Subject: Incremental rotary encoder, 10,000 a year

Hello,

We build paper-converting machines. Each one needs several incremental rotary encoders, so that our counters can follow its motors and rollers. We would take about 10,000 a year and want to pay no more than 40 euros each, cable included.

The encoder goes on a 6 mm plate with a 30 H7 bore and three M3 clearance holes, 120 degrees apart on a 40 mm circle. Our screws reach 4 mm past the plate. The coupling has an 8 mm bore. The shaft must end 21 mm from the mounting face, and the coupling's set screw bears 5 mm back from that end. Fitters must be able to pull the coupling off again after years of use. It can load the shaft with 40 N sideways at the set screw and 25 N along the axis, either way.

Behind the plate there is a space 56 mm across and 45 mm deep. The cable leaves through a gap in one side, where its entry may reach 40 mm from the axis. We need 1.5 m of cable, and people will lift the encoder by it. The plate rides on a sprung arm, so please stay under 220 g without the cable. Some rollers are light: starting torque should be at most 5 mN m.

We need 1000 pulses a turn on two channels, 90 ± 45 electrical degrees apart, and one reference pulse a turn, up to 5000 rpm. The supply is 12 to 24 V DC, with 60 mA for each encoder before its outputs are loaded. Some of our counters source current and some sink it, so each output must do both at 20 mA. Reversed supply leads, or an output shorted to either pole, must not destroy it.

The halls are at 0 to 50 °C, damp in winter and full of paper dust, but nothing is hosed down; IP50 will do. Many encoders sit right beside motor brakes, and the count must not change when a brake switches.

Regards,
Purchasing and machine design

---

## What the plate, the coupling and the counter ask

The plate fixes the front: a 30 mm spigot, three M3 threads on a 40 mm circle and an 8 mm shaft ending 21 mm out. The spigot is 5 mm high, so it stays inside the 6 mm plate.

- **Pulse rate:** 1000 × 5000 / 60 = 83 kHz. I design for 100 kHz, which is 6000 rpm.
- **Side load:** 40 N acts 16 mm in front of the mounting face. The program's load cases add some margin: 49 N there and 29 N along the axis.
- **Heat:** 24 V × 60 mA = 1.4 W at most in a closed can, before the outputs are loaded.

## Reading 1000 lines beside a brake

| Choice | Alternative | Why it loses |
|---|---|---|
| Light through a glass disc | Magnet and sensor chip: short and cheap | A brake's stray field reaches the sensor, so it would need shielding |
| Fixed mask in the flange | Mask on the circuit board | A 47 mm board may bow by 0.75%, or 0.35 mm; the gap is 0.1 mm |
| Bearings 11 mm apart | 18 mm apart, using all 45 mm of depth | Adds about 28 g of flange, 8 g of cover and 3 g of shaft, which uses up the 220 g, to relieve lightly loaded bearings |
| Both bearings in the flange | Rear bearing in the cover | The cover has 0.1 mm of play a side; over 30 mm between bearings that moves the disc's edge by 0.06 mm, more than half the gap |
| Drawn cover | Turned cover | 68 cm³ of bar for a 7 cm³ part, against the 40 euro price |

The disc's track has a mean radius of 16.55 mm, so the line pitch is 2π × 16.55 / 1000 = 0.104 mm. The mask has four fields of seven lines, for A, B and their opposites, and an index slit. Opposed fields lie diagonally, so a mask glued slightly askew shifts A and B almost equally and hardly changes the phase between them. All fields lie within 1.8 mm of the LED's axis, so the LED needs no aiming.

The LED sits in the flange and shines through mask and disc onto a five-cell photodiode on the board. Only two wires pass the disc, 3 mm outside its edge.

## Holding a 0.1 mm gap

The mask's nest and the bearing shoulder are both cut in the flange. The shaft's position still depends on the front bearing's width, and a standard 608 may be 0.12 mm narrow. That is more than the gap, so a shim between the shaft's step and the disc hub sets it. Shims run from 0.06 to 0.34 mm in steps of 0.02; 0.3 is nominal.

A wave washer between hub and rear inner ring takes up the bearings' play while retaining compound cures. The hub's face is then gauged over the mask and the shim changed to suit. This costs labour, but it allows ordinary bearings.

## Carrying the coupling's load

The bearings sit on the two sides of a 4 mm shoulder, with the front one centred on the mounting face.

- Front bearing: 40 × 27 / 11 = 98 N. Rear bearing: 40 × 16 / 11 = 58 N. A 608 is rated at about 3.3 kN.
- Shaft at the front bearing: 40 × 16 = 640 N mm on 8 mm diameter, or 13 MPa. Even tripled for the notch at the relief, that is under a fifth of 303's fatigue limit of about 240 MPa.
- A push goes from the shaft's collar through the front bearing to the shoulder. With the washer's 33 N it makes 58 N at most; a 608 takes about 340 N along its axis, a quarter of its static rating.
- A pull goes through hub, washer and rear bearing to the other side of the shoulder. The washer gives 33 N at its fitted height, but bearing tolerances can lower that, so the bond of the rear inner ring must carry the pull: 25 N / (π × 8 × 7 mm²) = 0.14 MPa.

A flat 10 mm long and 0.7 mm deep takes the set screw. Burrs stay below the round, so the coupling still comes off. Shielded bearings are chosen over rubber-sealed ones for the starting torque.

## Filling the 50 mm circle

From the axis outward come the bearing seat (11 mm), the LED's socket (12.5 to 19.5), the disc's edge (18), the board's standoffs (centred at 20.8) and the cover's wall (24 to 25). The M3 holes at 20 mm keep 3.5 mm of rim outside them.

An aluminium flange weighs 24.9 cm³ × 2.7 = 67 g. In steel it would be 195 g, which would bring the encoder to about 313 g, far over the mass limit.

## Electronics that need no trimming

The supply passes a surge clamp, a diode against reversed leads and a filter. A linear 5 V regulator feeds the LED, photodiode and comparators; it is cheap and quiet but turns the spare voltage into heat, which ground planes on both sides of the board spread. A and B are each compared with their opposite, so a fading LED moves both sides together. A push-pull line driver with current limit serves both kinds of counter. Of the board's parts, the program draws only the header.

## Making the pieces at 10,000 a year

| Piece | Material | Process | What it asks of the shape |
|---|---|---|---|
| Flange | Aluminium 6061-T6 | Turned, milled, drilled, tapped | Spigot and both seats in one chucking; freed corners in the mask's nest |
| Shaft | Stainless 303 | Turned, tapped, milled, ground | Reliefs at collar and step |
| Hub | Aluminium 6061-T6 | Turned, reamed, faced | Disc seat and bore in one chucking |
| Cover | Steel DC01, 1 mm, painted | Drawn twice, pierced | Inner corner radius of twice the wall |
| LED holder | PBT-GF30 | Injection moulded | Draft, even wall |
| Cable bush | NBR | Compression moulded on a mandrel | Mould halves part along the axis |
| Label | PET | Die cut | Round corners |
| Board | FR4 | Etched, machine placed, reflowed | Hand-soldered joints on the back |

Bought: bearings, disc, mask, LED, wave washer, shims, screws, hub washer, standoffs, six-way header and plug, crimp ring and cable.

## Order of assembly

1. Press the front bearing onto the shaft. Glue the LED into its holder, the holder into the flange, and the mask into its nest.
2. Bond in the shaft and rear bearing. Add wave washer, first shim, hub and screw, and let the compound cure.
3. Gauge, correct the shim and lock the screw.
4. Centre the disc on the turning shaft and glue it.
5. Fit standoffs and board, and solder the LED's wires on its back.
6. Put bush, crimp ring and plug on the cable at the bench. Feed the free end out through the cover and pull the bush home.
7. Plug in. An 80 mm loop of cores lets this happen with the cover off. Check the signals, close the cover with three screws and add the label.

## Check against the brief

| Target | Verdict |
|---|---|
| Plate and coupling | Met: spigot 29.99 mm, shaft 7.99 mm ending at 21 mm, M3 threads 5 mm deep, flat from 11 to 21 mm |
| 56 × 45 mm; entry within 40 mm | Met: 50.5 mm over the screw heads, 38 mm deep, entry to 32.5 mm |
| Under 220 g | Met: flange 67, cover 54, bearings 24, shaft 14, the rest under 25; about 185 g |
| 40 N side load, 25 N push | Met for strength: 98 N on a bearing rated at 3.3 kN, 13 MPa in the shaft, 58 N along the axis against 340 N; signals under load to be tested |
| 25 N pull | To be tested: it relies on the bond |
| 5 mN m starting torque | To be tested with both bearings preloaded |
| 1000 pulses, 90 ± 45 degrees, index, 5000 rpm | Count met: 1000 lines and one index window on the disc; phase, index signal and speed to be tested |
| 12 to 24 V, 60 mA | To be tested; about 45 mA estimated, with the LED run below its rated 50 mA |
| 20 mA each way, shorts, reversed leads | To be tested |
| 0 to 50 °C, damp | To be tested at full output load |
| IP50 | To be tested |
| Brakes | To be tested beside a live brake |
| 1.5 m cable, lifting by it | Length met: 1.8 m; grip to be tested |
| 40 euros | Not costed: pieces, cable and labour must be priced at 10,000 a year before release; the drawn cover, standard bearings and untrimmed circuit serve it, while shimming and disc centring work against it |

Still open:

- With every tolerance, load and temperature at its worst, the gap is estimated at 0.013 to 0.187 mm. So thin an estimate doesn't show that the glasses stay apart: the shaft's tilt and travel under load must be worked out from the bearings' stiffness and measured, and the nominal gap widened if they can touch. Signal quality there is unproven.
- Except at the cable entry, which the rubber bush seals, only narrow gaps and bearing shields hold back the dust. There is no lip seal on the shaft and no O-ring under the cover; if the IP50 test fails, the leaking place must get its seal, and a shaft seal means measuring the starting torque again.
- The painted cover has no earth point of its own. Beside a brake it needs one, such as bare metal under a screw head, which isn't in the model yet.

design.py (build123d, millimetres) builds the pieces and their assembly, and ends with product, the parts list, where each made piece names the folder of its shop programs. Its other words: bodies: what moves as one, the first standing still; joins: how the copies of a body hold; joints: a tree, each at 0 in the pose drawn; flexible: thin and springy; cables: drawn only; order: each copy with the way it comes from, and how far; show: about six seconds of the product at work; yearly: how many are made in a year; spec: the ratings, loads, sizes and flows of such a product.

FILE: design.py
"""Optical incremental rotary encoder: 50 mm body, 8 mm shaft, 1000 pulses a turn, 12 to 24 V."""
from math import cos, radians, sin

from build123d import *


# Flange: 50 mm face-mount pattern, spigot 30 h7, 3 x M3 on a circle of 40
BODY_D, FACE_Z, RIM_T, EDGE = 50, 38, 3, 0.4
SPIGOT_D, SPIGOT_H = 29.99, 5
MOUNT_M, MOUNT_R, MOUNT_ANGLES = 3, 20, (30, 150, 270)
MOUNT_DEPTH = 5
SEAT_D, SEAT_Z, BACK_D = 47.8, 28, 47  # seat of the cover, and the relieved body behind it
SCREW_M, SCREW_DEPTH, SCREW_HOLE = 2, 5.5, 2.2
PITCH = {2: 0.4, 3: 0.5}
RUN_OUT, MOUTH = 3.5, 0.3  # pitches drilled past a thread and chamfer at its mouth
RIM_Z, SPIGOT_Z = FACE_Z - RIM_T, FACE_Z + SPIGOT_H

# Bearings: two 608-ZZ against a shoulder in the flange; the front inner ring is pressed, the other rings are bonded with retaining compound
BEARING_ID, BEARING_OD, BEARING_W, BEARING_SUNK = 8, 22, 7, 1.5
INNER_RING_D, SHIELD_D, SHIELD_SUNK = 12.3, 19.2, 0.3
BORE_D, JOURNAL_D = BEARING_OD + 0.02, BEARING_ID - 0.02  # room for the compound
PRESS_D = BEARING_ID + 0.004  # k5
BALL_CIRCLE_R, BALL_D = 7.6, 4
SHOULDER_D, SHOULDER_H = 19.5, 4
FRONT_Z = SPIGOT_Z - BEARING_SUNK - BEARING_W
SHOULDER_Z = FRONT_Z - SHOULDER_H
REAR_Z = SHOULDER_Z - BEARING_W

# Hub: screwed against a ground step of the shaft; it presses the wave washer on the rear inner ring with 33 N
HUB_D, HUB_H, HUB_BORE, HUB_PILOT_D, HUB_EDGE = 16, 2, 5, 11.6, 0.2  # the pilot leaves room to centre the disc
HUB_M, HUB_SCREW_L, HUB_HEAD, HUB_WASHER_D, HUB_WASHER_T = 3, 6, (5.6, 2.4), 7, 0.5  # ISO 7045 and ISO 7089
SHIM_T = 0.3  # picked from 0.06 to 0.34 in steps of 0.02, and corrected once the bearings are bonded: it sets the gap
WASHER_OD, WASHER_ID = 12, 8.2
WAVE_T, WAVES, WAVE_FITTED, WAVE_FREE = 0.2, 3, 0.6, 0.85
SHIM_Z = REAR_Z - WAVE_FITTED
HUB_Z = SHIM_Z - HUB_H

# Optics, on the -x side
LINES, TRACK_R, TRACK_W = 1000, 16.55, 2.1
ETCH = 0.05  # the windows are clear gaps in an opaque chromium film, drawn as hollows in clear glass
DISC_D, DISC_BORE, DISC_T, GAP = 36, 12, 1, 0.1  # the chromium side lies on the hub and faces the mask
ROW_PITCH, FIELD_W, FIELD_LINES = 1.1, 0.6, 7
MASK_W, MASK_L, MASK_T = 6, 11, 0.7
NEST_PLAY, NEST_DEPTH, NEST_CORNER_D = 0.1, 0.4, 2  # the mask's seat in the flange
LED_D, LED_L, LED_RIM_D, LED_RIM_T, LED_SUNK = 4.7, 6, 5.4, 0.5, 0.5  # TO-46 can with lens
LEG_D, LEG_PITCH, LEG_RISE, LEG_REACH = 0.45, 2.54, 1.8, 4  # cut short and joined to two wires
SOCKET_D, LEG_ROOM_D, LEG_ROOM_H, CHANNEL_W = 7, 6, 3, 4  # the LED's socket in the flange, and the channel for its wires
HOLDER_OD, HOLDER_ID, HOLDER_L, DRAFT = 6.9, 4.8, 5, 0.5
LINE_ANGLE = 360 / LINES
LINE_W = TRACK_R * radians(LINE_ANGLE) / 2
OUTER_R, LED_R, INDEX_R = (TRACK_R + row * ROW_PITCH for row in (0.5, -0.5, -1.5))
# Each field's radius and its place in lines from the middle. Opposed fields lie diagonally, so a shifted or skewed mask keeps the quadrature
FIELDS = {"A": (OUTER_R, -7), "not A": (LED_R, 6.5), "B": (OUTER_R, 6.75), "not B": (LED_R, -6.75)}
DISC_Z, MASK_Z = HUB_Z - DISC_T, HUB_Z + GAP
NEST_Z = MASK_Z + MASK_T
BACK_Z, LED_Z = NEST_Z - NEST_DEPTH, NEST_Z + LED_SUNK + LED_L

# Shaft: 8 h7 for the coupling; behind the collar the two bearing seats, the step and the tail for the hub
SHAFT_D, TIP_Z, SHAFT_EDGE = 7.99, FACE_Z + 21, 0.3
FLAT_L, FLAT_DEPTH, FLAT_ANGLE = 10, 0.7, -70
COLLAR_D, COLLAR_T, COLLAR_FILLET = 10, 0.8, 0.8
TAIL_D, TAIL_L, RELIEF_D, TAIL_RELIEF_D, RELIEF_W = HUB_BORE - 0.01, 2.9, 7.6, 4.8, 0.8
COLLAR_Z, STEP_Z = FRONT_Z + BEARING_W, SHIM_Z + SHIM_T
TAIL_Z = STEP_Z - TAIL_L

# Board on its standoffs
POST_R, POST_L, POST_AF, POST_THREAD, POST_ANGLES = 20.8, 4, 4, 3, (0, 120, 240)
BOARD_D, BOARD_BORE, BOARD_T = 47, 8, 1.6  # the bore clears the hub's screw
BOARD_SCREW_L, BOARD_HEAD = 4, (4, 1.6)  # ISO 7045
WIRE_R, WIRE_D, WIRE_HOLE = 21.5, 1, 0.8  # the LED's wires pass outside the disc and are soldered on the back
PLUG_Y, PIN_PITCH = -13, 2  # JST PH, 6 ways
HEADER_L, HEADER_W, HEADER_H, HEADER_FLOOR = 15.9, 5, 6.6, 1.5
PLUG_L, PLUG_W, PLUG_H, PLUG_GRIP = 12.8, 3.6, 6.9, 0.04  # held by its friction lock
CORES = {"shield": "green plastic", "0V": "blue plastic", "Z": "orange plastic", "B": "white plastic", "A": "black plastic", "supply": "brown plastic"}
PINS = {core: (i - 2.5) * PIN_PITCH for i, core in enumerate(CORES)}
BOARD_Z = BACK_Z - POST_L
PARTS_Z = BOARD_Z - BOARD_T

# Cover and label
CORNER_R, COVER_H = 3, RIM_Z - 0.2
WALL, COVER_HOLE, COVER_SCREW_L = 1, 2.6, 6
COVER_SCREW_Z, COVER_SCREW_ANGLES = FACE_Z - 7, (90, 210, 330)
HEAD_D, HEAD_H, SINK_D = 3.8, 1.2, 4  # ISO 7046 M2
HEAD_R = BODY_D / 2 + HEAD_H - (SINK_D - SCREW_M) / 2
LABEL_Z, LABEL_H, LABEL_ANGLE, LABEL_T, LABEL_CORNER = 3, 22, 160, 0.1, 1

# Cable entry, at the back
CABLE_D, CORE_D, COPPER_D, BRAID_D, TIE_D = 5, 1.3, 0.5, 1.8, 1.8
BUSH_Z, BUSH_HOLE, BUSH_CORNER = 8, 7, 1.5  # a square hole, in which the bush can't turn
BUSH_BORE, GROOVE_W = 4.7, 7.2  # free sizes: the rubber is squeezed 20% between cable and cover
BUSH_W, BUSH_T, BARB_W, BARB_T, BARB_CORNER, SLEEVE_D, SLEEVE_L = 10, 2, 8, 2, 2, 6.8, 5.5
NECK_D, NECK_L = 7.4, 3.5
RING_OD, RING_ID, RING_L = 8.1, 7.1, 3  # as crimped on the bench: it squeezes the neck 22% onto the jacket
BUSH_Y = BODY_D / 2 - WALL - BUSH_T
JACKET_Y = BUSH_Y - NECK_L - 1

UP = (0, 0, 1)
BASE = (Align.CENTER, Align.CENTER, Align.MIN)
TOP = (Align.CENTER, Align.CENTER, Align.MAX)
POSTS = [(POST_R * cos(radians(a)), POST_R * sin(radians(a))) for a in POST_ANGLES]


def radial(angle, r, z):
    """A place on a round wall, its z axis pointing outward."""
    return Rot(0, 0, angle) * Pos(r, 0, z) * Rot(0, 90, 0)


def tapped_hole(m, depth):
    """A blind tapped hole down from z = 0: chamfer, thread, run-out and drill point."""
    core, drilled = (m - PITCH[m]) / 2, depth + RUN_OUT * PITCH[m]
    with BuildPart(mode=Mode.PRIVATE) as hole:
        with BuildSketch(Plane.XZ):
            Polygon((0, 0), (m / 2 + MOUTH, 0), (m / 2, -MOUTH), (m / 2, -depth), (core, -depth), (core, -drilled), (0, -drilled - 0.6 * core), align=None)
        revolve()
    return hole.part


def cross_recess(d, depth):
    """The cross recess of a screw head, down from z = 0."""
    with BuildPart(mode=Mode.PRIVATE) as recess:
        Box(d, d / 4, depth, align=TOP)
        Box(d / 4, d, depth, align=TOP)
        Cone(d / 6, d / 2, depth, align=TOP, mode=Mode.INTERSECT)
    return recess.part


def make_flange():
    with BuildPart() as flange:
        with BuildSketch(Plane.XZ) as section:
            bore = BORE_D / 2
            Polygon((bore, BACK_Z), (BACK_D / 2, BACK_Z), (BACK_D / 2, SEAT_Z - 2 * EDGE), (SEAT_D / 2, SEAT_Z), (SEAT_D / 2, RIM_Z), (BODY_D / 2, RIM_Z),
                    (BODY_D / 2, FACE_Z), (SPIGOT_D / 2, FACE_Z), (SPIGOT_D / 2, SPIGOT_Z), (bore, SPIGOT_Z),
                    (bore, FRONT_Z), (SHOULDER_D / 2, FRONT_Z), (SHOULDER_D / 2, SHOULDER_Z), (bore, SHOULDER_Z), align=None)
            rows = section.vertices().group_by(Axis.Y)
            chamfer([*rows[0], *rows[-1], rows[-2].sort_by(Axis.X)[-1]], EDGE)
        revolve()
        with BuildSketch(Plane.XY.offset(BACK_Z)):
            with Locations((-LED_R, 0)):
                nest = Rectangle(MASK_W + NEST_PLAY, MASK_L + NEST_PLAY)
            with Locations(*nest.vertices()):
                Circle(NEST_CORNER_D / 2)
        extrude(amount=NEST_DEPTH, mode=Mode.SUBTRACT)
        with Locations((-LED_R, 0, BACK_Z)):
            depth = LED_Z + LEG_ROOM_H - BACK_Z
            Cylinder(SOCKET_D / 2, LED_Z - BACK_Z, align=BASE, mode=Mode.SUBTRACT)
            Cylinder(LEG_ROOM_D / 2, depth, align=BASE, mode=Mode.SUBTRACT)
            Box(BODY_D / 2, CHANNEL_W, depth, align=(Align.MAX, Align.CENTER, Align.MIN), mode=Mode.SUBTRACT)
        mounting, small = tapped_hole(MOUNT_M, MOUNT_DEPTH), tapped_hole(SCREW_M, SCREW_DEPTH)
        with Locations(*[Rot(0, 0, a) * Pos(MOUNT_R, 0, FACE_Z) for a in MOUNT_ANGLES]):
            add(mounting, mode=Mode.SUBTRACT)
        with Locations(*[Pos(x, y, BACK_Z) * Rot(180, 0, 0) for x, y in POSTS], *[radial(a, SEAT_D / 2, COVER_SCREW_Z) for a in COVER_SCREW_ANGLES]):
            add(small, mode=Mode.SUBTRACT)
    return flange.part


def make_shaft():
    r, journal, top = SHAFT_D / 2, JOURNAL_D / 2, COLLAR_Z + COLLAR_T
    thread = tapped_hole(HUB_M, HUB_SCREW_L)
    with BuildPart() as shaft:
        with BuildSketch(Plane.XZ) as section:
            Polygon((0, TAIL_Z), (TAIL_D / 2, TAIL_Z), (TAIL_D / 2, STEP_Z), (journal, STEP_Z), (journal, FRONT_Z - RELIEF_W), (PRESS_D / 2, FRONT_Z),
                    (PRESS_D / 2, COLLAR_Z), (COLLAR_D / 2, COLLAR_Z), (COLLAR_D / 2, top), (r, top), (r, TIP_Z), (0, TIP_Z), align=None)
            chamfer(section.vertices().sort_by_distance((r, TIP_Z))[0], SHAFT_EDGE)
            chamfer([section.vertices().sort_by_distance(p)[0] for p in ((TAIL_D / 2, TAIL_Z), (journal, STEP_Z))], HUB_EDGE)
            fillet(section.vertices().sort_by_distance((r, top))[0], COLLAR_FILLET)
            for d, z in ((TAIL_RELIEF_D, STEP_Z), (RELIEF_D, COLLAR_Z)):
                with Locations((d / 2, z - RELIEF_W)):
                    Rectangle(r, RELIEF_W, align=Align.MIN, mode=Mode.SUBTRACT)
        revolve()
        with Locations((r - FLAT_DEPTH, -r, TIP_Z - FLAT_L)):
            Box(r, SHAFT_D, FLAT_L, align=Align.MIN, mode=Mode.SUBTRACT)
        with Locations(Pos(0, 0, TAIL_Z) * Rot(180, 0, 0)):
            add(thread, mode=Mode.SUBTRACT)
    return shaft.part


def make_hub():
    with BuildPart() as hub:
        Cylinder(HUB_D / 2, HUB_H, align=BASE)
        Cylinder(HUB_PILOT_D / 2, DISC_T, align=TOP)
        rims = hub.edges().filter_by(GeomType.CIRCLE).sort_by(Axis.Z)
        chamfer([rims[0], rims[-1]], HUB_EDGE)
        with Locations((0, 0, HUB_H)):
            CounterSinkHole(HUB_BORE / 2, HUB_BORE / 2 + HUB_EDGE, counter_sink_angle=90)
    return hub.part


def make_cup(d=BODY_D, corner=CORNER_R, floor=0, top=COVER_H):
    """The solid form of the cover's outside; smaller, of its inside."""
    with BuildPart(mode=Mode.PRIVATE) as cup:
        with Locations((0, 0, floor)):
            Cylinder(d / 2, top - floor, align=BASE)
        fillet(cup.edges().sort_by(Axis.Z)[0], corner)
    return cup.part


def make_cover():
    with BuildPart() as cover:
        add(make_cup())
        add(make_cup(BODY_D - 2 * WALL, CORNER_R - WALL, WALL), mode=Mode.SUBTRACT)
        with Locations(*[radial(a, BODY_D / 2, COVER_SCREW_Z) for a in COVER_SCREW_ANGLES]):
            CounterSinkHole(COVER_HOLE / 2, SINK_D / 2, 2 * WALL, 90)
        with BuildSketch(radial(90, BODY_D / 2, BUSH_Z)):
            RectangleRounded(BUSH_HOLE, BUSH_HOLE, BUSH_CORNER)
        extrude(amount=-2 * WALL, mode=Mode.SUBTRACT)
    return cover.part


def make_label():
    with BuildPart() as label:
        with BuildSketch(Plane.XZ):
            with Locations((BODY_D / 2, 0)):
                Rectangle(LABEL_T, LABEL_H, align=Align.MIN)
        revolve(revolution_arc=LABEL_ANGLE)
        fillet(label.edges().sort_by(SortBy.LENGTH)[:4], LABEL_CORNER)
    return label.part


def make_bush():
    """Along z: neck, flange, groove, barb and sleeve. The flange lies inside the cover, whose curve the groove follows."""
    barb = BUSH_T + WALL
    with BuildPart() as bush:
        with BuildSketch():
            RectangleRounded(BUSH_W, BUSH_W, 2 * BUSH_CORNER)
        extrude(amount=BUSH_T)
        for z, width in ((BUSH_T, BARB_W), (barb, BARB_W), (barb + BARB_T, BUSH_HOLE)):
            with BuildSketch(Plane.XY.offset(z)):
                RectangleRounded(width, width, BARB_CORNER)
        loft(ruled=True)
        with BuildPart(mode=Mode.SUBTRACT):
            with Locations((0, 0, -BUSH_Y)):
                Cylinder(BODY_D / 2, 2 * BUSH_W, rotation=(90, 0, 0))
                Cylinder(BODY_D / 2 - WALL, 2 * BUSH_W, rotation=(90, 0, 0), mode=Mode.SUBTRACT)
        with BuildSketch():
            RectangleRounded(GROOVE_W, GROOVE_W, BUSH_CORNER)
        extrude(amount=barb)
        Cylinder(NECK_D / 2, NECK_L, align=TOP)
        Cylinder(SLEEVE_D / 2, barb + BARB_T + SLEEVE_L, align=BASE)
        fillet(bush.edges().sort_by(Axis.Z)[-1], 0.5)
        Hole(BUSH_BORE / 2)
    return bush.part


def make_led_holder():
    """A sleeve that centres the LED's live can and keeps it off the flange. The can's rim rests on z = 0."""
    with BuildPart() as holder:
        with BuildSketch():
            Circle(HOLDER_OD / 2)
        extrude(amount=-HOLDER_L, taper=DRAFT)
        Hole(HOLDER_ID / 2)
    return holder.part


def make_board():
    """Its parts' side faces the back of the cover, so y is reversed."""
    with BuildPart() as board:
        with BuildSketch():
            Circle(BOARD_D / 2)
            Circle(BOARD_BORE / 2, mode=Mode.SUBTRACT)
            with Locations(*POSTS):
                Circle(SCREW_HOLE / 2, mode=Mode.SUBTRACT)
            with Locations((-WIRE_R, LEG_PITCH / 2), (-WIRE_R, -LEG_PITCH / 2)):
                Circle(WIRE_HOLE / 2, mode=Mode.SUBTRACT)
        extrude(amount=BOARD_T)
    return board.part


def make_disc():
    with BuildPart() as disc:
        Cylinder(DISC_D / 2, DISC_T, align=BASE)
        Hole(DISC_BORE / 2)
        with Locations((-INDEX_R, 0, DISC_T)):
            Box(ROW_PITCH, 2 * LINE_W, 2 * ETCH, mode=Mode.SUBTRACT)
    return disc.part - Pos(0, 0, DISC_T) * Compound(PolarLocations(TRACK_R, LINES) * Box(TRACK_W, LINE_W, 2 * ETCH))


def make_mask():
    with BuildPart() as mask:
        Box(MASK_W, MASK_L, MASK_T, align=BASE)
        with Locations((LED_R, 0)):
            for r, place in FIELDS.values():
                with PolarLocations(r, FIELD_LINES, 180 + (place - FIELD_LINES // 2) * LINE_ANGLE, FIELD_LINES * LINE_ANGLE):
                    Box(FIELD_W, LINE_W, 2 * ETCH, mode=Mode.SUBTRACT)
            with Locations((-INDEX_R, 0)):
                Box(FIELD_W, 2 * LINE_W, 2 * ETCH, mode=Mode.SUBTRACT)
    return mask.part


def make_led():
    """Its legs are bent toward the channel."""
    with BuildPart() as led:
        Cylinder(LED_D / 2, LED_L, align=TOP)
        fillet(led.edges().sort_by(Axis.Z)[0], 0.4 * LED_D)
        Cylinder(LED_RIM_D / 2, LED_RIM_T, align=BASE)
        for y in (LEG_PITCH / 2, -LEG_PITCH / 2):
            with BuildLine() as leg:
                FilletPolyline((0, y, 0), (0, y, LEG_RISE), (-LEG_REACH, y, LEG_RISE), radius=0.6)
            with BuildSketch():
                with Locations((0, y)):
                    Circle(LEG_D / 2)
            sweep(path=leg.wire())
    return led.part


def make_inner_ring():
    with BuildPart() as ring:
        Cylinder(INNER_RING_D / 2, BEARING_W, align=BASE)
        chamfer(ring.edges().filter_by(GeomType.CIRCLE), 0.15)
        Hole(BEARING_ID / 2)
        with Locations((0, 0, BEARING_W / 2)):
            Torus(BALL_CIRCLE_R, BALL_D / 2 + 0.03, mode=Mode.SUBTRACT)
    return ring.part


def make_outer_ring():
    """With both shields and their rolled and notched rims."""
    with BuildPart() as ring:
        Cylinder(BEARING_OD / 2, BEARING_W, align=BASE)
        chamfer(ring.edges().filter_by(GeomType.CIRCLE), 0.3)
        Hole(INNER_RING_D / 2 + 0.25)
        with Locations((0, 0, BEARING_W / 2)):
            Torus(BALL_CIRCLE_R, BALL_D / 2)
        with Locations((0, 0, 0), (0, 0, BEARING_W)):
            Cylinder(SHIELD_D / 2, 2 * SHIELD_SUNK, mode=Mode.SUBTRACT)
        with Locations((0, 0, SHIELD_SUNK), (0, 0, BEARING_W - SHIELD_SUNK)):
            Torus(SHIELD_D / 2 - 0.9, 0.35, mode=Mode.SUBTRACT)
            with PolarLocations(SHIELD_D / 2 - 0.5, 10):
                Box(0.8, 0.25, 0.3, mode=Mode.SUBTRACT)
    return ring.part


def make_wave_washer():
    """At its free height, so its crests reach into the hub and the inner ring."""
    rise = (WAVE_FREE - WAVE_T) / 2
    rims = [Edge.make_spline([Vector(d / 2 * cos(radians(a)), d / 2 * sin(radians(a)), rise * cos(radians(WAVES * a)) - WAVE_T / 2) for a in range(0, 360, 15)], periodic=True)
            for d in (WASHER_ID, WASHER_OD)]
    with BuildPart() as washer:
        add(Solid.extrude(Face.make_surface_from_curves(*rims), (0, 0, WAVE_T)))
    return washer.part


def make_ring(outer, inner, height):
    """A plain ring: shim, washer or crimp ring."""
    with BuildPart() as ring:
        Cylinder(outer / 2, height, align=BASE)
        Hole(inner / 2)
    return ring.part


def make_standoff():
    with BuildPart() as standoff:
        with BuildSketch():
            RegularPolygon(POST_AF / 2, 6, major_radius=False, rotation=30)
        extrude(amount=-POST_L)
        Cylinder(SCREW_M / 2, POST_THREAD, align=BASE)
        with Locations((0, 0, -POST_L)):
            Cylinder(SCREW_M / 2, POST_THREAD, align=BASE, mode=Mode.SUBTRACT)
    return standoff.part


def make_header():
    with BuildPart() as header:
        Box(HEADER_L, HEADER_W, HEADER_H, align=BASE)
        with Locations((0, 0, HEADER_FLOOR)):
            Box(PLUG_L, PLUG_W - PLUG_GRIP, HEADER_H, align=BASE, mode=Mode.SUBTRACT)
    return header.part


def make_plug():
    with BuildPart() as plug:
        Box(PLUG_L, PLUG_W, PLUG_H, align=BASE)
        with Locations((0, 0, PLUG_H)):
            Box(PLUG_L + 1, PLUG_W + 1, 1, align=TOP)
            with Locations(*[(x, 0) for x in PINS.values()]):
                Box(CORE_D, 2 * CORE_D, 1, mode=Mode.SUBTRACT)
    return plug.part


def make_pan_screw(m, length, head_d, head_h):
    recess = cross_recess(0.55 * head_d, 0.7 * head_h)
    with BuildPart() as screw:
        Cylinder(head_d / 2, head_h, align=BASE)
        fillet(screw.edges().sort_by(Axis.Z)[-1], head_h / 2)
        Cylinder(m / 2, length, align=TOP)
        with Locations((0, 0, head_h)):
            add(recess, mode=Mode.SUBTRACT)
    return screw.part


def make_cover_screw():
    recess = cross_recess(2.4, 1.1)
    with BuildPart() as screw:
        Cylinder(HEAD_D / 2, HEAD_H, align=TOP)
        chamfer(screw.edges().sort_by(Axis.Z)[0], (HEAD_D - SCREW_M) / 2)
        Cylinder(SCREW_M / 2, COVER_SCREW_L, align=TOP)
        add(recess, mode=Mode.SUBTRACT)
    return screw.part

if __name__ == "__main__":
    inner_ring, outer_ring, standoff, cover_screw = make_inner_ring(), make_outer_ring(), make_standoff(), make_cover_screw()
    board_screw = make_pan_screw(SCREW_M, BOARD_SCREW_L, *BOARD_HEAD)
    flipped, entry = Rot(180, 0, 0), Pos(0, BUSH_Y, BUSH_Z) * Rot(-90, 0, 0)
    assembly = Compound(children=[
        Location() * make_flange(),  # Flange-1
        *[Pos(0, 0, z) * outer_ring for z in (FRONT_Z, REAR_Z)],  # Bearing outer ring
        *[Pos(0, 0, z) * inner_ring for z in (FRONT_Z, REAR_Z)],  # Bearing inner ring
        Rot(0, 0, FLAT_ANGLE) * make_shaft(),  # Shaft-1
        Pos(0, 0, REAR_Z - WAVE_FITTED / 2) * make_wave_washer(),  # Wave washer-1
        Pos(0, 0, SHIM_Z) * make_ring(BEARING_ID, HUB_BORE, SHIM_T),  # Shim-1
        Pos(0, 0, HUB_Z) * make_hub(),  # Hub-1
        Pos(0, 0, DISC_Z - HUB_WASHER_T) * make_ring(HUB_WASHER_D, HUB_M + 0.2, HUB_WASHER_T),  # Hub washer-1
        Pos(0, 0, DISC_Z - HUB_WASHER_T) * flipped * make_pan_screw(HUB_M, HUB_SCREW_L, *HUB_HEAD),  # Hub screw-1
        Pos(0, 0, DISC_Z) * make_disc(),  # Code disc-1
        Pos(-LED_R, 0, LED_Z) * make_led_holder(),  # LED holder-1
        Pos(-LED_R, 0, LED_Z) * make_led(),  # LED-1
        Pos(-LED_R, 0, MASK_Z) * make_mask(),  # Mask-1
        *[Rot(0, 0, a) * Pos(POST_R, 0, BACK_Z) * standoff for a in POST_ANGLES],  # Standoff
        Pos(0, 0, BOARD_Z) * flipped * make_board(),  # Board-1
        *[Pos(x, y, PARTS_Z) * flipped * board_screw for x, y in POSTS],  # Board screw
        Pos(0, PLUG_Y, PARTS_Z) * flipped * make_header(),  # Header-1
        Pos(0, PLUG_Y, PARTS_Z - HEADER_FLOOR) * flipped * make_plug(),  # Plug-1
        Location() * make_cover(),  # Cover-1
        entry * make_bush(),  # Cable bush-1
        entry * Pos(0, 0, -RING_L) * make_ring(RING_OD, RING_ID, RING_L),  # Crimp ring-1
        *[radial(a, HEAD_R, COVER_SCREW_Z) * cover_screw for a in COVER_SCREW_ANGLES],  # Cover screw
        Pos(0, 0, LABEL_Z) * Rot(0, 0, 270 - LABEL_ANGLE / 2) * make_label(),  # Label-1
    ])


def cable(d, finish, points):
    """A smooth run through points on the frame."""
    ways = [(Vector(b) - Vector(a)).normalized() for a, b in zip(points[:1] + points, points[1:] + points[-1:])]
    return {"d": d, "finish": finish, "through": [["frame", list(p), list(way)] for p, way in zip(points, ways)]}


def twisted(points, r, turns, start=0):
    """Points that wind round a run, four to a turn."""
    run = Edge.make_spline([Vector(p) for p in points])
    places = [(run @ (i / 4 / turns), run % (i / 4 / turns), start + 90 * i) for i in range(4 * turns + 1)]
    return [tuple(p + r * way.cross(Vector(UP)).normalized().rotate(Axis((0, 0, 0), way), angle)) for p, way, angle in places]


def outward(angle):
    return [cos(radians(angle)), sin(radians(angle)), 0]


def put(*copies, way=(0, 0, -1), travel=30):
    return {"put": list(copies), "from": list(way), "travel": travel}


COIL = [(0, JACKET_Y, BUSH_Z), (0, 27, BUSH_Z), (0, 36, BUSH_Z), (-8, 55, 10),
        (-24, 46, 18), (-32, -27, 27), (-23, -63, 17), (-1, -68, 8), (20, -44, 13), (28, 4, 26), (12, 34, 40),
        (-20, 31, 44), (-38, -3, 35), (-31, -40, 19), (-8, -54, 8), (16, -36, 9), (28, 10, 22), (11, 35, 34),
        (-18, 30, 38), (-35, -1, 30), (-31, -33, 17), (-7, -41, 3), (20, -24, 7), (28, 13, 15), (8, 38, 28),
        (-22, 33, 35), (-42, -4, 29), (-33, -49, 17), (-9, -62, 7), (18, -42, 9), (32, 12, 17), (11, 43, 24),
        (-24, 39, 29), (-44, 0, 25), (-34, -38, 14), (-10, -50, 5), (20, -31, 3), (33, 16, 10), (13, 47, 20),
        (-22, 44, 25), (-44, 6, 15), (-34, -58, 13), (-9, -82, 8), (21, -73, 4), (39, -24, 7), (37, 23, 16),
        (10, 49, 28), (-18, 56, 36), (-26, 58, 37)]
# Its free end: each core up to where it is stripped, then its tinned tip
TAILS = {"Z": [(-35, 59, 41), (-54, 54, 38), (-68, 48, 35), (-73, 44, 32), (-82, 38, 25)],
         "0V": [(-36, 61, 39), (-55, 57, 35), (-68, 50, 30), (-73, 46, 27), (-80, 40, 17)],
         "supply": [(-38, 56, 38), (-55, 51, 36), (-66, 46, 32), (-74, 42, 29), (-83, 37, 22)],
         "A": [(-38, 58, 37), (-55, 54, 33), (-66, 48, 31), (-73, 44, 27), (-80, 39, 22)],
         "B": [(-38, 61, 37), (-55, 58, 33), (-67, 52, 30), (-73, 48, 26), (-81, 44, 20)]}
BRAID = [(-37, 62, 41), (-50, 65, 42), (-62, 68, 45), (-71, 70, 50), (-78, 71, 54)]
TIES = [[(-42, 1, 40), (-37, 1, 40), (-32, 3, 35), (-29, 8, 28), (-31, 11, 20), (-42, 9, 12), (-47, 6, 17), (-46, 4, 28), (-41, 2, 37), (-42, 0, 43), (-44, -1, 40), (-49, -4, 21)],
        [(20, -54, 11), (17, -49, 15), (14, -39, 12), (11, -30, 6), (13, -35, 1), (15, -41, 1), (17, -48, 5), (19, -54, 10), (20, -56, 12), (22, -58, 8), (24, -58, 9), (25, -57, 14)]]
KNOTS = [[(-40, 1, 40), (-43, 0, 41)], [(19, -53, 12), (20, -56, 11)]]
# Inside, the cores and a sleeved shield wire lie in a loop of 80 mm, so that the plug goes in with the cover off
LOOPS = {core: [COIL[0], (x / 2, 13, BUSH_Z), (x, 4, 9), (x, -7, 9), (x, -7, 6), (x, 11, 5.5), (x, 11, 2.5),
                (x, PLUG_Y + 3, 2.5), (x, PLUG_Y, 5), (x, PLUG_Y, PARTS_Z - HEADER_FLOOR - PLUG_H + 0.5)]
         for core, x in PINS.items()}
# The LED's wires, their joints sleeved
LED_WIRES = {finish: [(-LED_R - LEG_REACH, y, LED_Z + LEG_RISE), (-WIRE_R - 0.5, y, LED_Z), (-WIRE_R, y, BACK_Z), (-WIRE_R, y, BOARD_Z)]
             for finish, y in (("black plastic", LEG_PITCH / 2), ("red plastic", -LEG_PITCH / 2))}
CABLES = [cable(CABLE_D, "#38393c plastic", COIL),
          *[cable(0.6 * BRAID_D, "steel", twisted(COIL[-1:] + BRAID, BRAID_D / 4, 5, a)) for a in (0, 120, 240)],
          *[cable(CORE_D, CORES[core], COIL[-1:] + tail[:-1]) for core, tail in TAILS.items()],
          *[cable(COPPER_D, "tin", tail[-2:]) for tail in TAILS.values()],
          *[cable(CORE_D, CORES[core], loop) for core, loop in LOOPS.items()],
          *[cable(WIRE_D, finish, wire) for finish, wire in LED_WIRES.items()],
          *[cable(TIE_D, "#2f8fd0 plastic", tie) for tie in TIES + [twisted(knot, TIE_D / 2, 2) for knot in KNOTS]]]

product = {
    "name": "Incremental rotary encoder",
    "yearly": 10000,
    "pieces": {
        "Flange": {"folder": "flange", "material": "aluminium 6061-T6", "finish": "aluminium"},
        "Shaft": {"folder": "shaft", "material": "stainless steel 303", "finish": "stainless steel"},
        "Hub": {"folder": "hub", "material": "aluminium 6061-T6", "finish": "aluminium"},
        "Cover": {"folder": "cover", "material": "steel DC01", "finish": "black paint"},
        "Label": {"folder": "label", "material": "PET", "finish": "black plastic", "flexible": True},
        "Cable bush": {"folder": "cable_bush", "material": "rubber NBR", "finish": "black rubber"},
        "LED holder": {"folder": "led_holder", "material": "PBT-GF30", "finish": "black plastic"},
        "Board": {"folder": "board", "material": "FR4", "finish": "green plastic"},
        "Code disc": {"bought": "code disc 36 x 12 x 1, chromium on glass, 1000 lines and index", "material": "glass", "finish": "clear", "grams": 2.3},
        "Mask": {"bought": "phase reticle for the 1000-line disc, four fields and index, chromium on glass, 6 x 11 x 0.7", "material": "glass", "finish": "clear", "grams": 0.1},
        "LED": {"bought": "infrared LED 850 nm, TO-46 with collimating lens, 1.4 V 50 mA", "finish": "nickel", "grams": 0.4},
        "Bearing outer ring": {"bought": "BEARING 608"},
        "Bearing inner ring": {"bought": "BEARING 608"},
        "Wave washer": {"bought": "wave washer 8.2 x 12 x 0.2, 33 N at 0.6", "material": "spring steel", "finish": "steel", "flexible": True},
        "Shim": {"bought": "precision shim ring 5 x 8 x 0.3", "material": "spring steel", "finish": "steel"},
        "Hub screw": {"bought": "ISO7045 M3x6"},
        "Hub washer": {"bought": "ISO7089 M3"},
        "Board screw": {"bought": "ISO7045 M2x4"},
        "Header": {"bought": "board header JST B6B-PH-SM4-TB, 6 ways, 2 A", "material": "PA6", "finish": "#e8e0c8 plastic"},
        "Plug": {"bought": "wire plug JST PHR-6 with crimp contacts, 6 ways, 2 A", "material": "PA6", "finish": "white plastic"},
        "Cover screw": {"bought": "countersunk cross-recess screw ISO 7046 M2 x 6", "material": "steel", "finish": "blackened steel",
                        "threads": [{"male": True, "d": SCREW_M, "pitch": PITCH[SCREW_M], "from": [0, 0, -HEAD_H], "to": [0, 0, -COVER_SCREW_L]}]},
        "Standoff": {"bought": "hexagon standoff M2 x 4, male and female", "material": "brass", "finish": "brass",
                     "threads": [{"male": True, "d": SCREW_M, "pitch": PITCH[SCREW_M], "from": [0, 0, 0], "to": [0, 0, POST_THREAD]},
                                 {"male": False, "d": SCREW_M, "pitch": PITCH[SCREW_M], "from": [0, 0, -POST_L], "to": [0, 0, POST_THREAD - POST_L]}]},
        "Crimp ring": {"bought": "crimp ring 8 x 3, cable clamp", "material": "brass", "finish": "brass"},
    },
    "bodies": {"frame": [],
               "spindle": ["Shaft-1", "Bearing inner ring-1", "Bearing inner ring-2", "Wave washer-1", "Shim-1", "Hub-1", "Hub washer-1", "Hub screw-1", "Code disc-1"]},
    # Every screw and standoff also takes thread locker
    "joins": [["Bearing outer ring-1", "Flange-1", "glue"], ["Bearing outer ring-2", "Flange-1", "glue"],
              ["Bearing inner ring-1", "Shaft-1", "press"], ["Bearing inner ring-2", "Shaft-1", "glue"], ["Code disc-1", "Hub-1", "glue"],
              ["LED-1", "LED holder-1", "glue"], ["LED holder-1", "Flange-1", "glue"], ["Mask-1", "Flange-1", "glue"],
              ["Header-1", "Board-1", "solder"], ["Plug-1", "Header-1", "press"],
              ["Cable bush-1", "Cover-1", "snap"], ["Crimp ring-1", "Cable bush-1", "crimp"], ["Label-1", "Cover-1", "glue"]],
    "joints": [{"name": "shaft", "type": "hinge", "on": "frame", "moves": "spindle", "at": [0, 0, FRONT_Z], "axis": [0, 0, 1]}],
    "cables": CABLES,
    "order": [
        {"group": "front", "steps": [put("Shaft-1"), put("Bearing outer ring-1", "Bearing inner ring-1")]},
        {"group": "lamp", "steps": [put("LED holder-1"), put("LED-1", way=UP)]},
        put("Flange-1"), put("@lamp"), put("Mask-1"), put("@front", way=UP), put("Bearing outer ring-2", "Bearing inner ring-2"),
        put("Wave washer-1"), put("Shim-1"), put("Hub-1"), put("Hub washer-1"), put("Hub screw-1"),  # the compound cures under the washer's load
        # The hub's face is then gauged over the mask, the shim changed to suit and the screw locked
        put("Code disc-1"),  # centred on the turning shaft before its glue is cured
        put("Standoff-1", "Standoff-2", "Standoff-3"),
        {"group": "reader", "steps": [put("Board-1"), put("Header-1")]}, put("@reader"), put("Board screw-1", "Board screw-2", "Board screw-3"), put("Plug-1"),
        # Bush, ring and plug go on the cable at the bench; its free end is then fed out through the cover and pulls the bush home
        {"group": "harness", "steps": [put("Cable bush-1"), put("Crimp ring-1", way=(0, -1, 0), travel=10)]},
        {"group": "can", "steps": [put("Cover-1"), {"put": ["@harness"], "path": [[0, -15, 0], [0, 0, 40]]}]}, put("@can", travel=45),
        *[put(f"Cover screw-{i}", way=outward(a)) for i, a in enumerate(COVER_SCREW_ANGLES, 1)], put("Label-1", way=(0, -1, 0)),
    ],
    "show": [{"move": {"shaft": 720}, "seconds": 4, "steady": True}, {"move": {"shaft": 360}, "seconds": 2, "steady": True}],
    # IP50 rests on the narrow gaps at the cover and the bearing shields; only the cable entry has a seal
    "spec": {"size": [BODY_D, None, TIP_Z], "volts": 24, "watts": 1, "ip": 50, "mates": [["Flange-1", "PCD 40"], ["Flange-1", "M3"]],
             "loads": [{"on": "Shaft-1", "newtons": 49, "way": [1, 0, 0], "at": [0, 0, TIP_Z - FLAT_L / 2]},
                       {"on": "Shaft-1", "newtons": 29, "way": [0, 0, -1], "at": [0, 0, TIP_Z]},
                       {"on": "Shaft-1", "newtons": 29, "way": [0, 0, 1], "at": [0, 0, TIP_Z]}]},
}
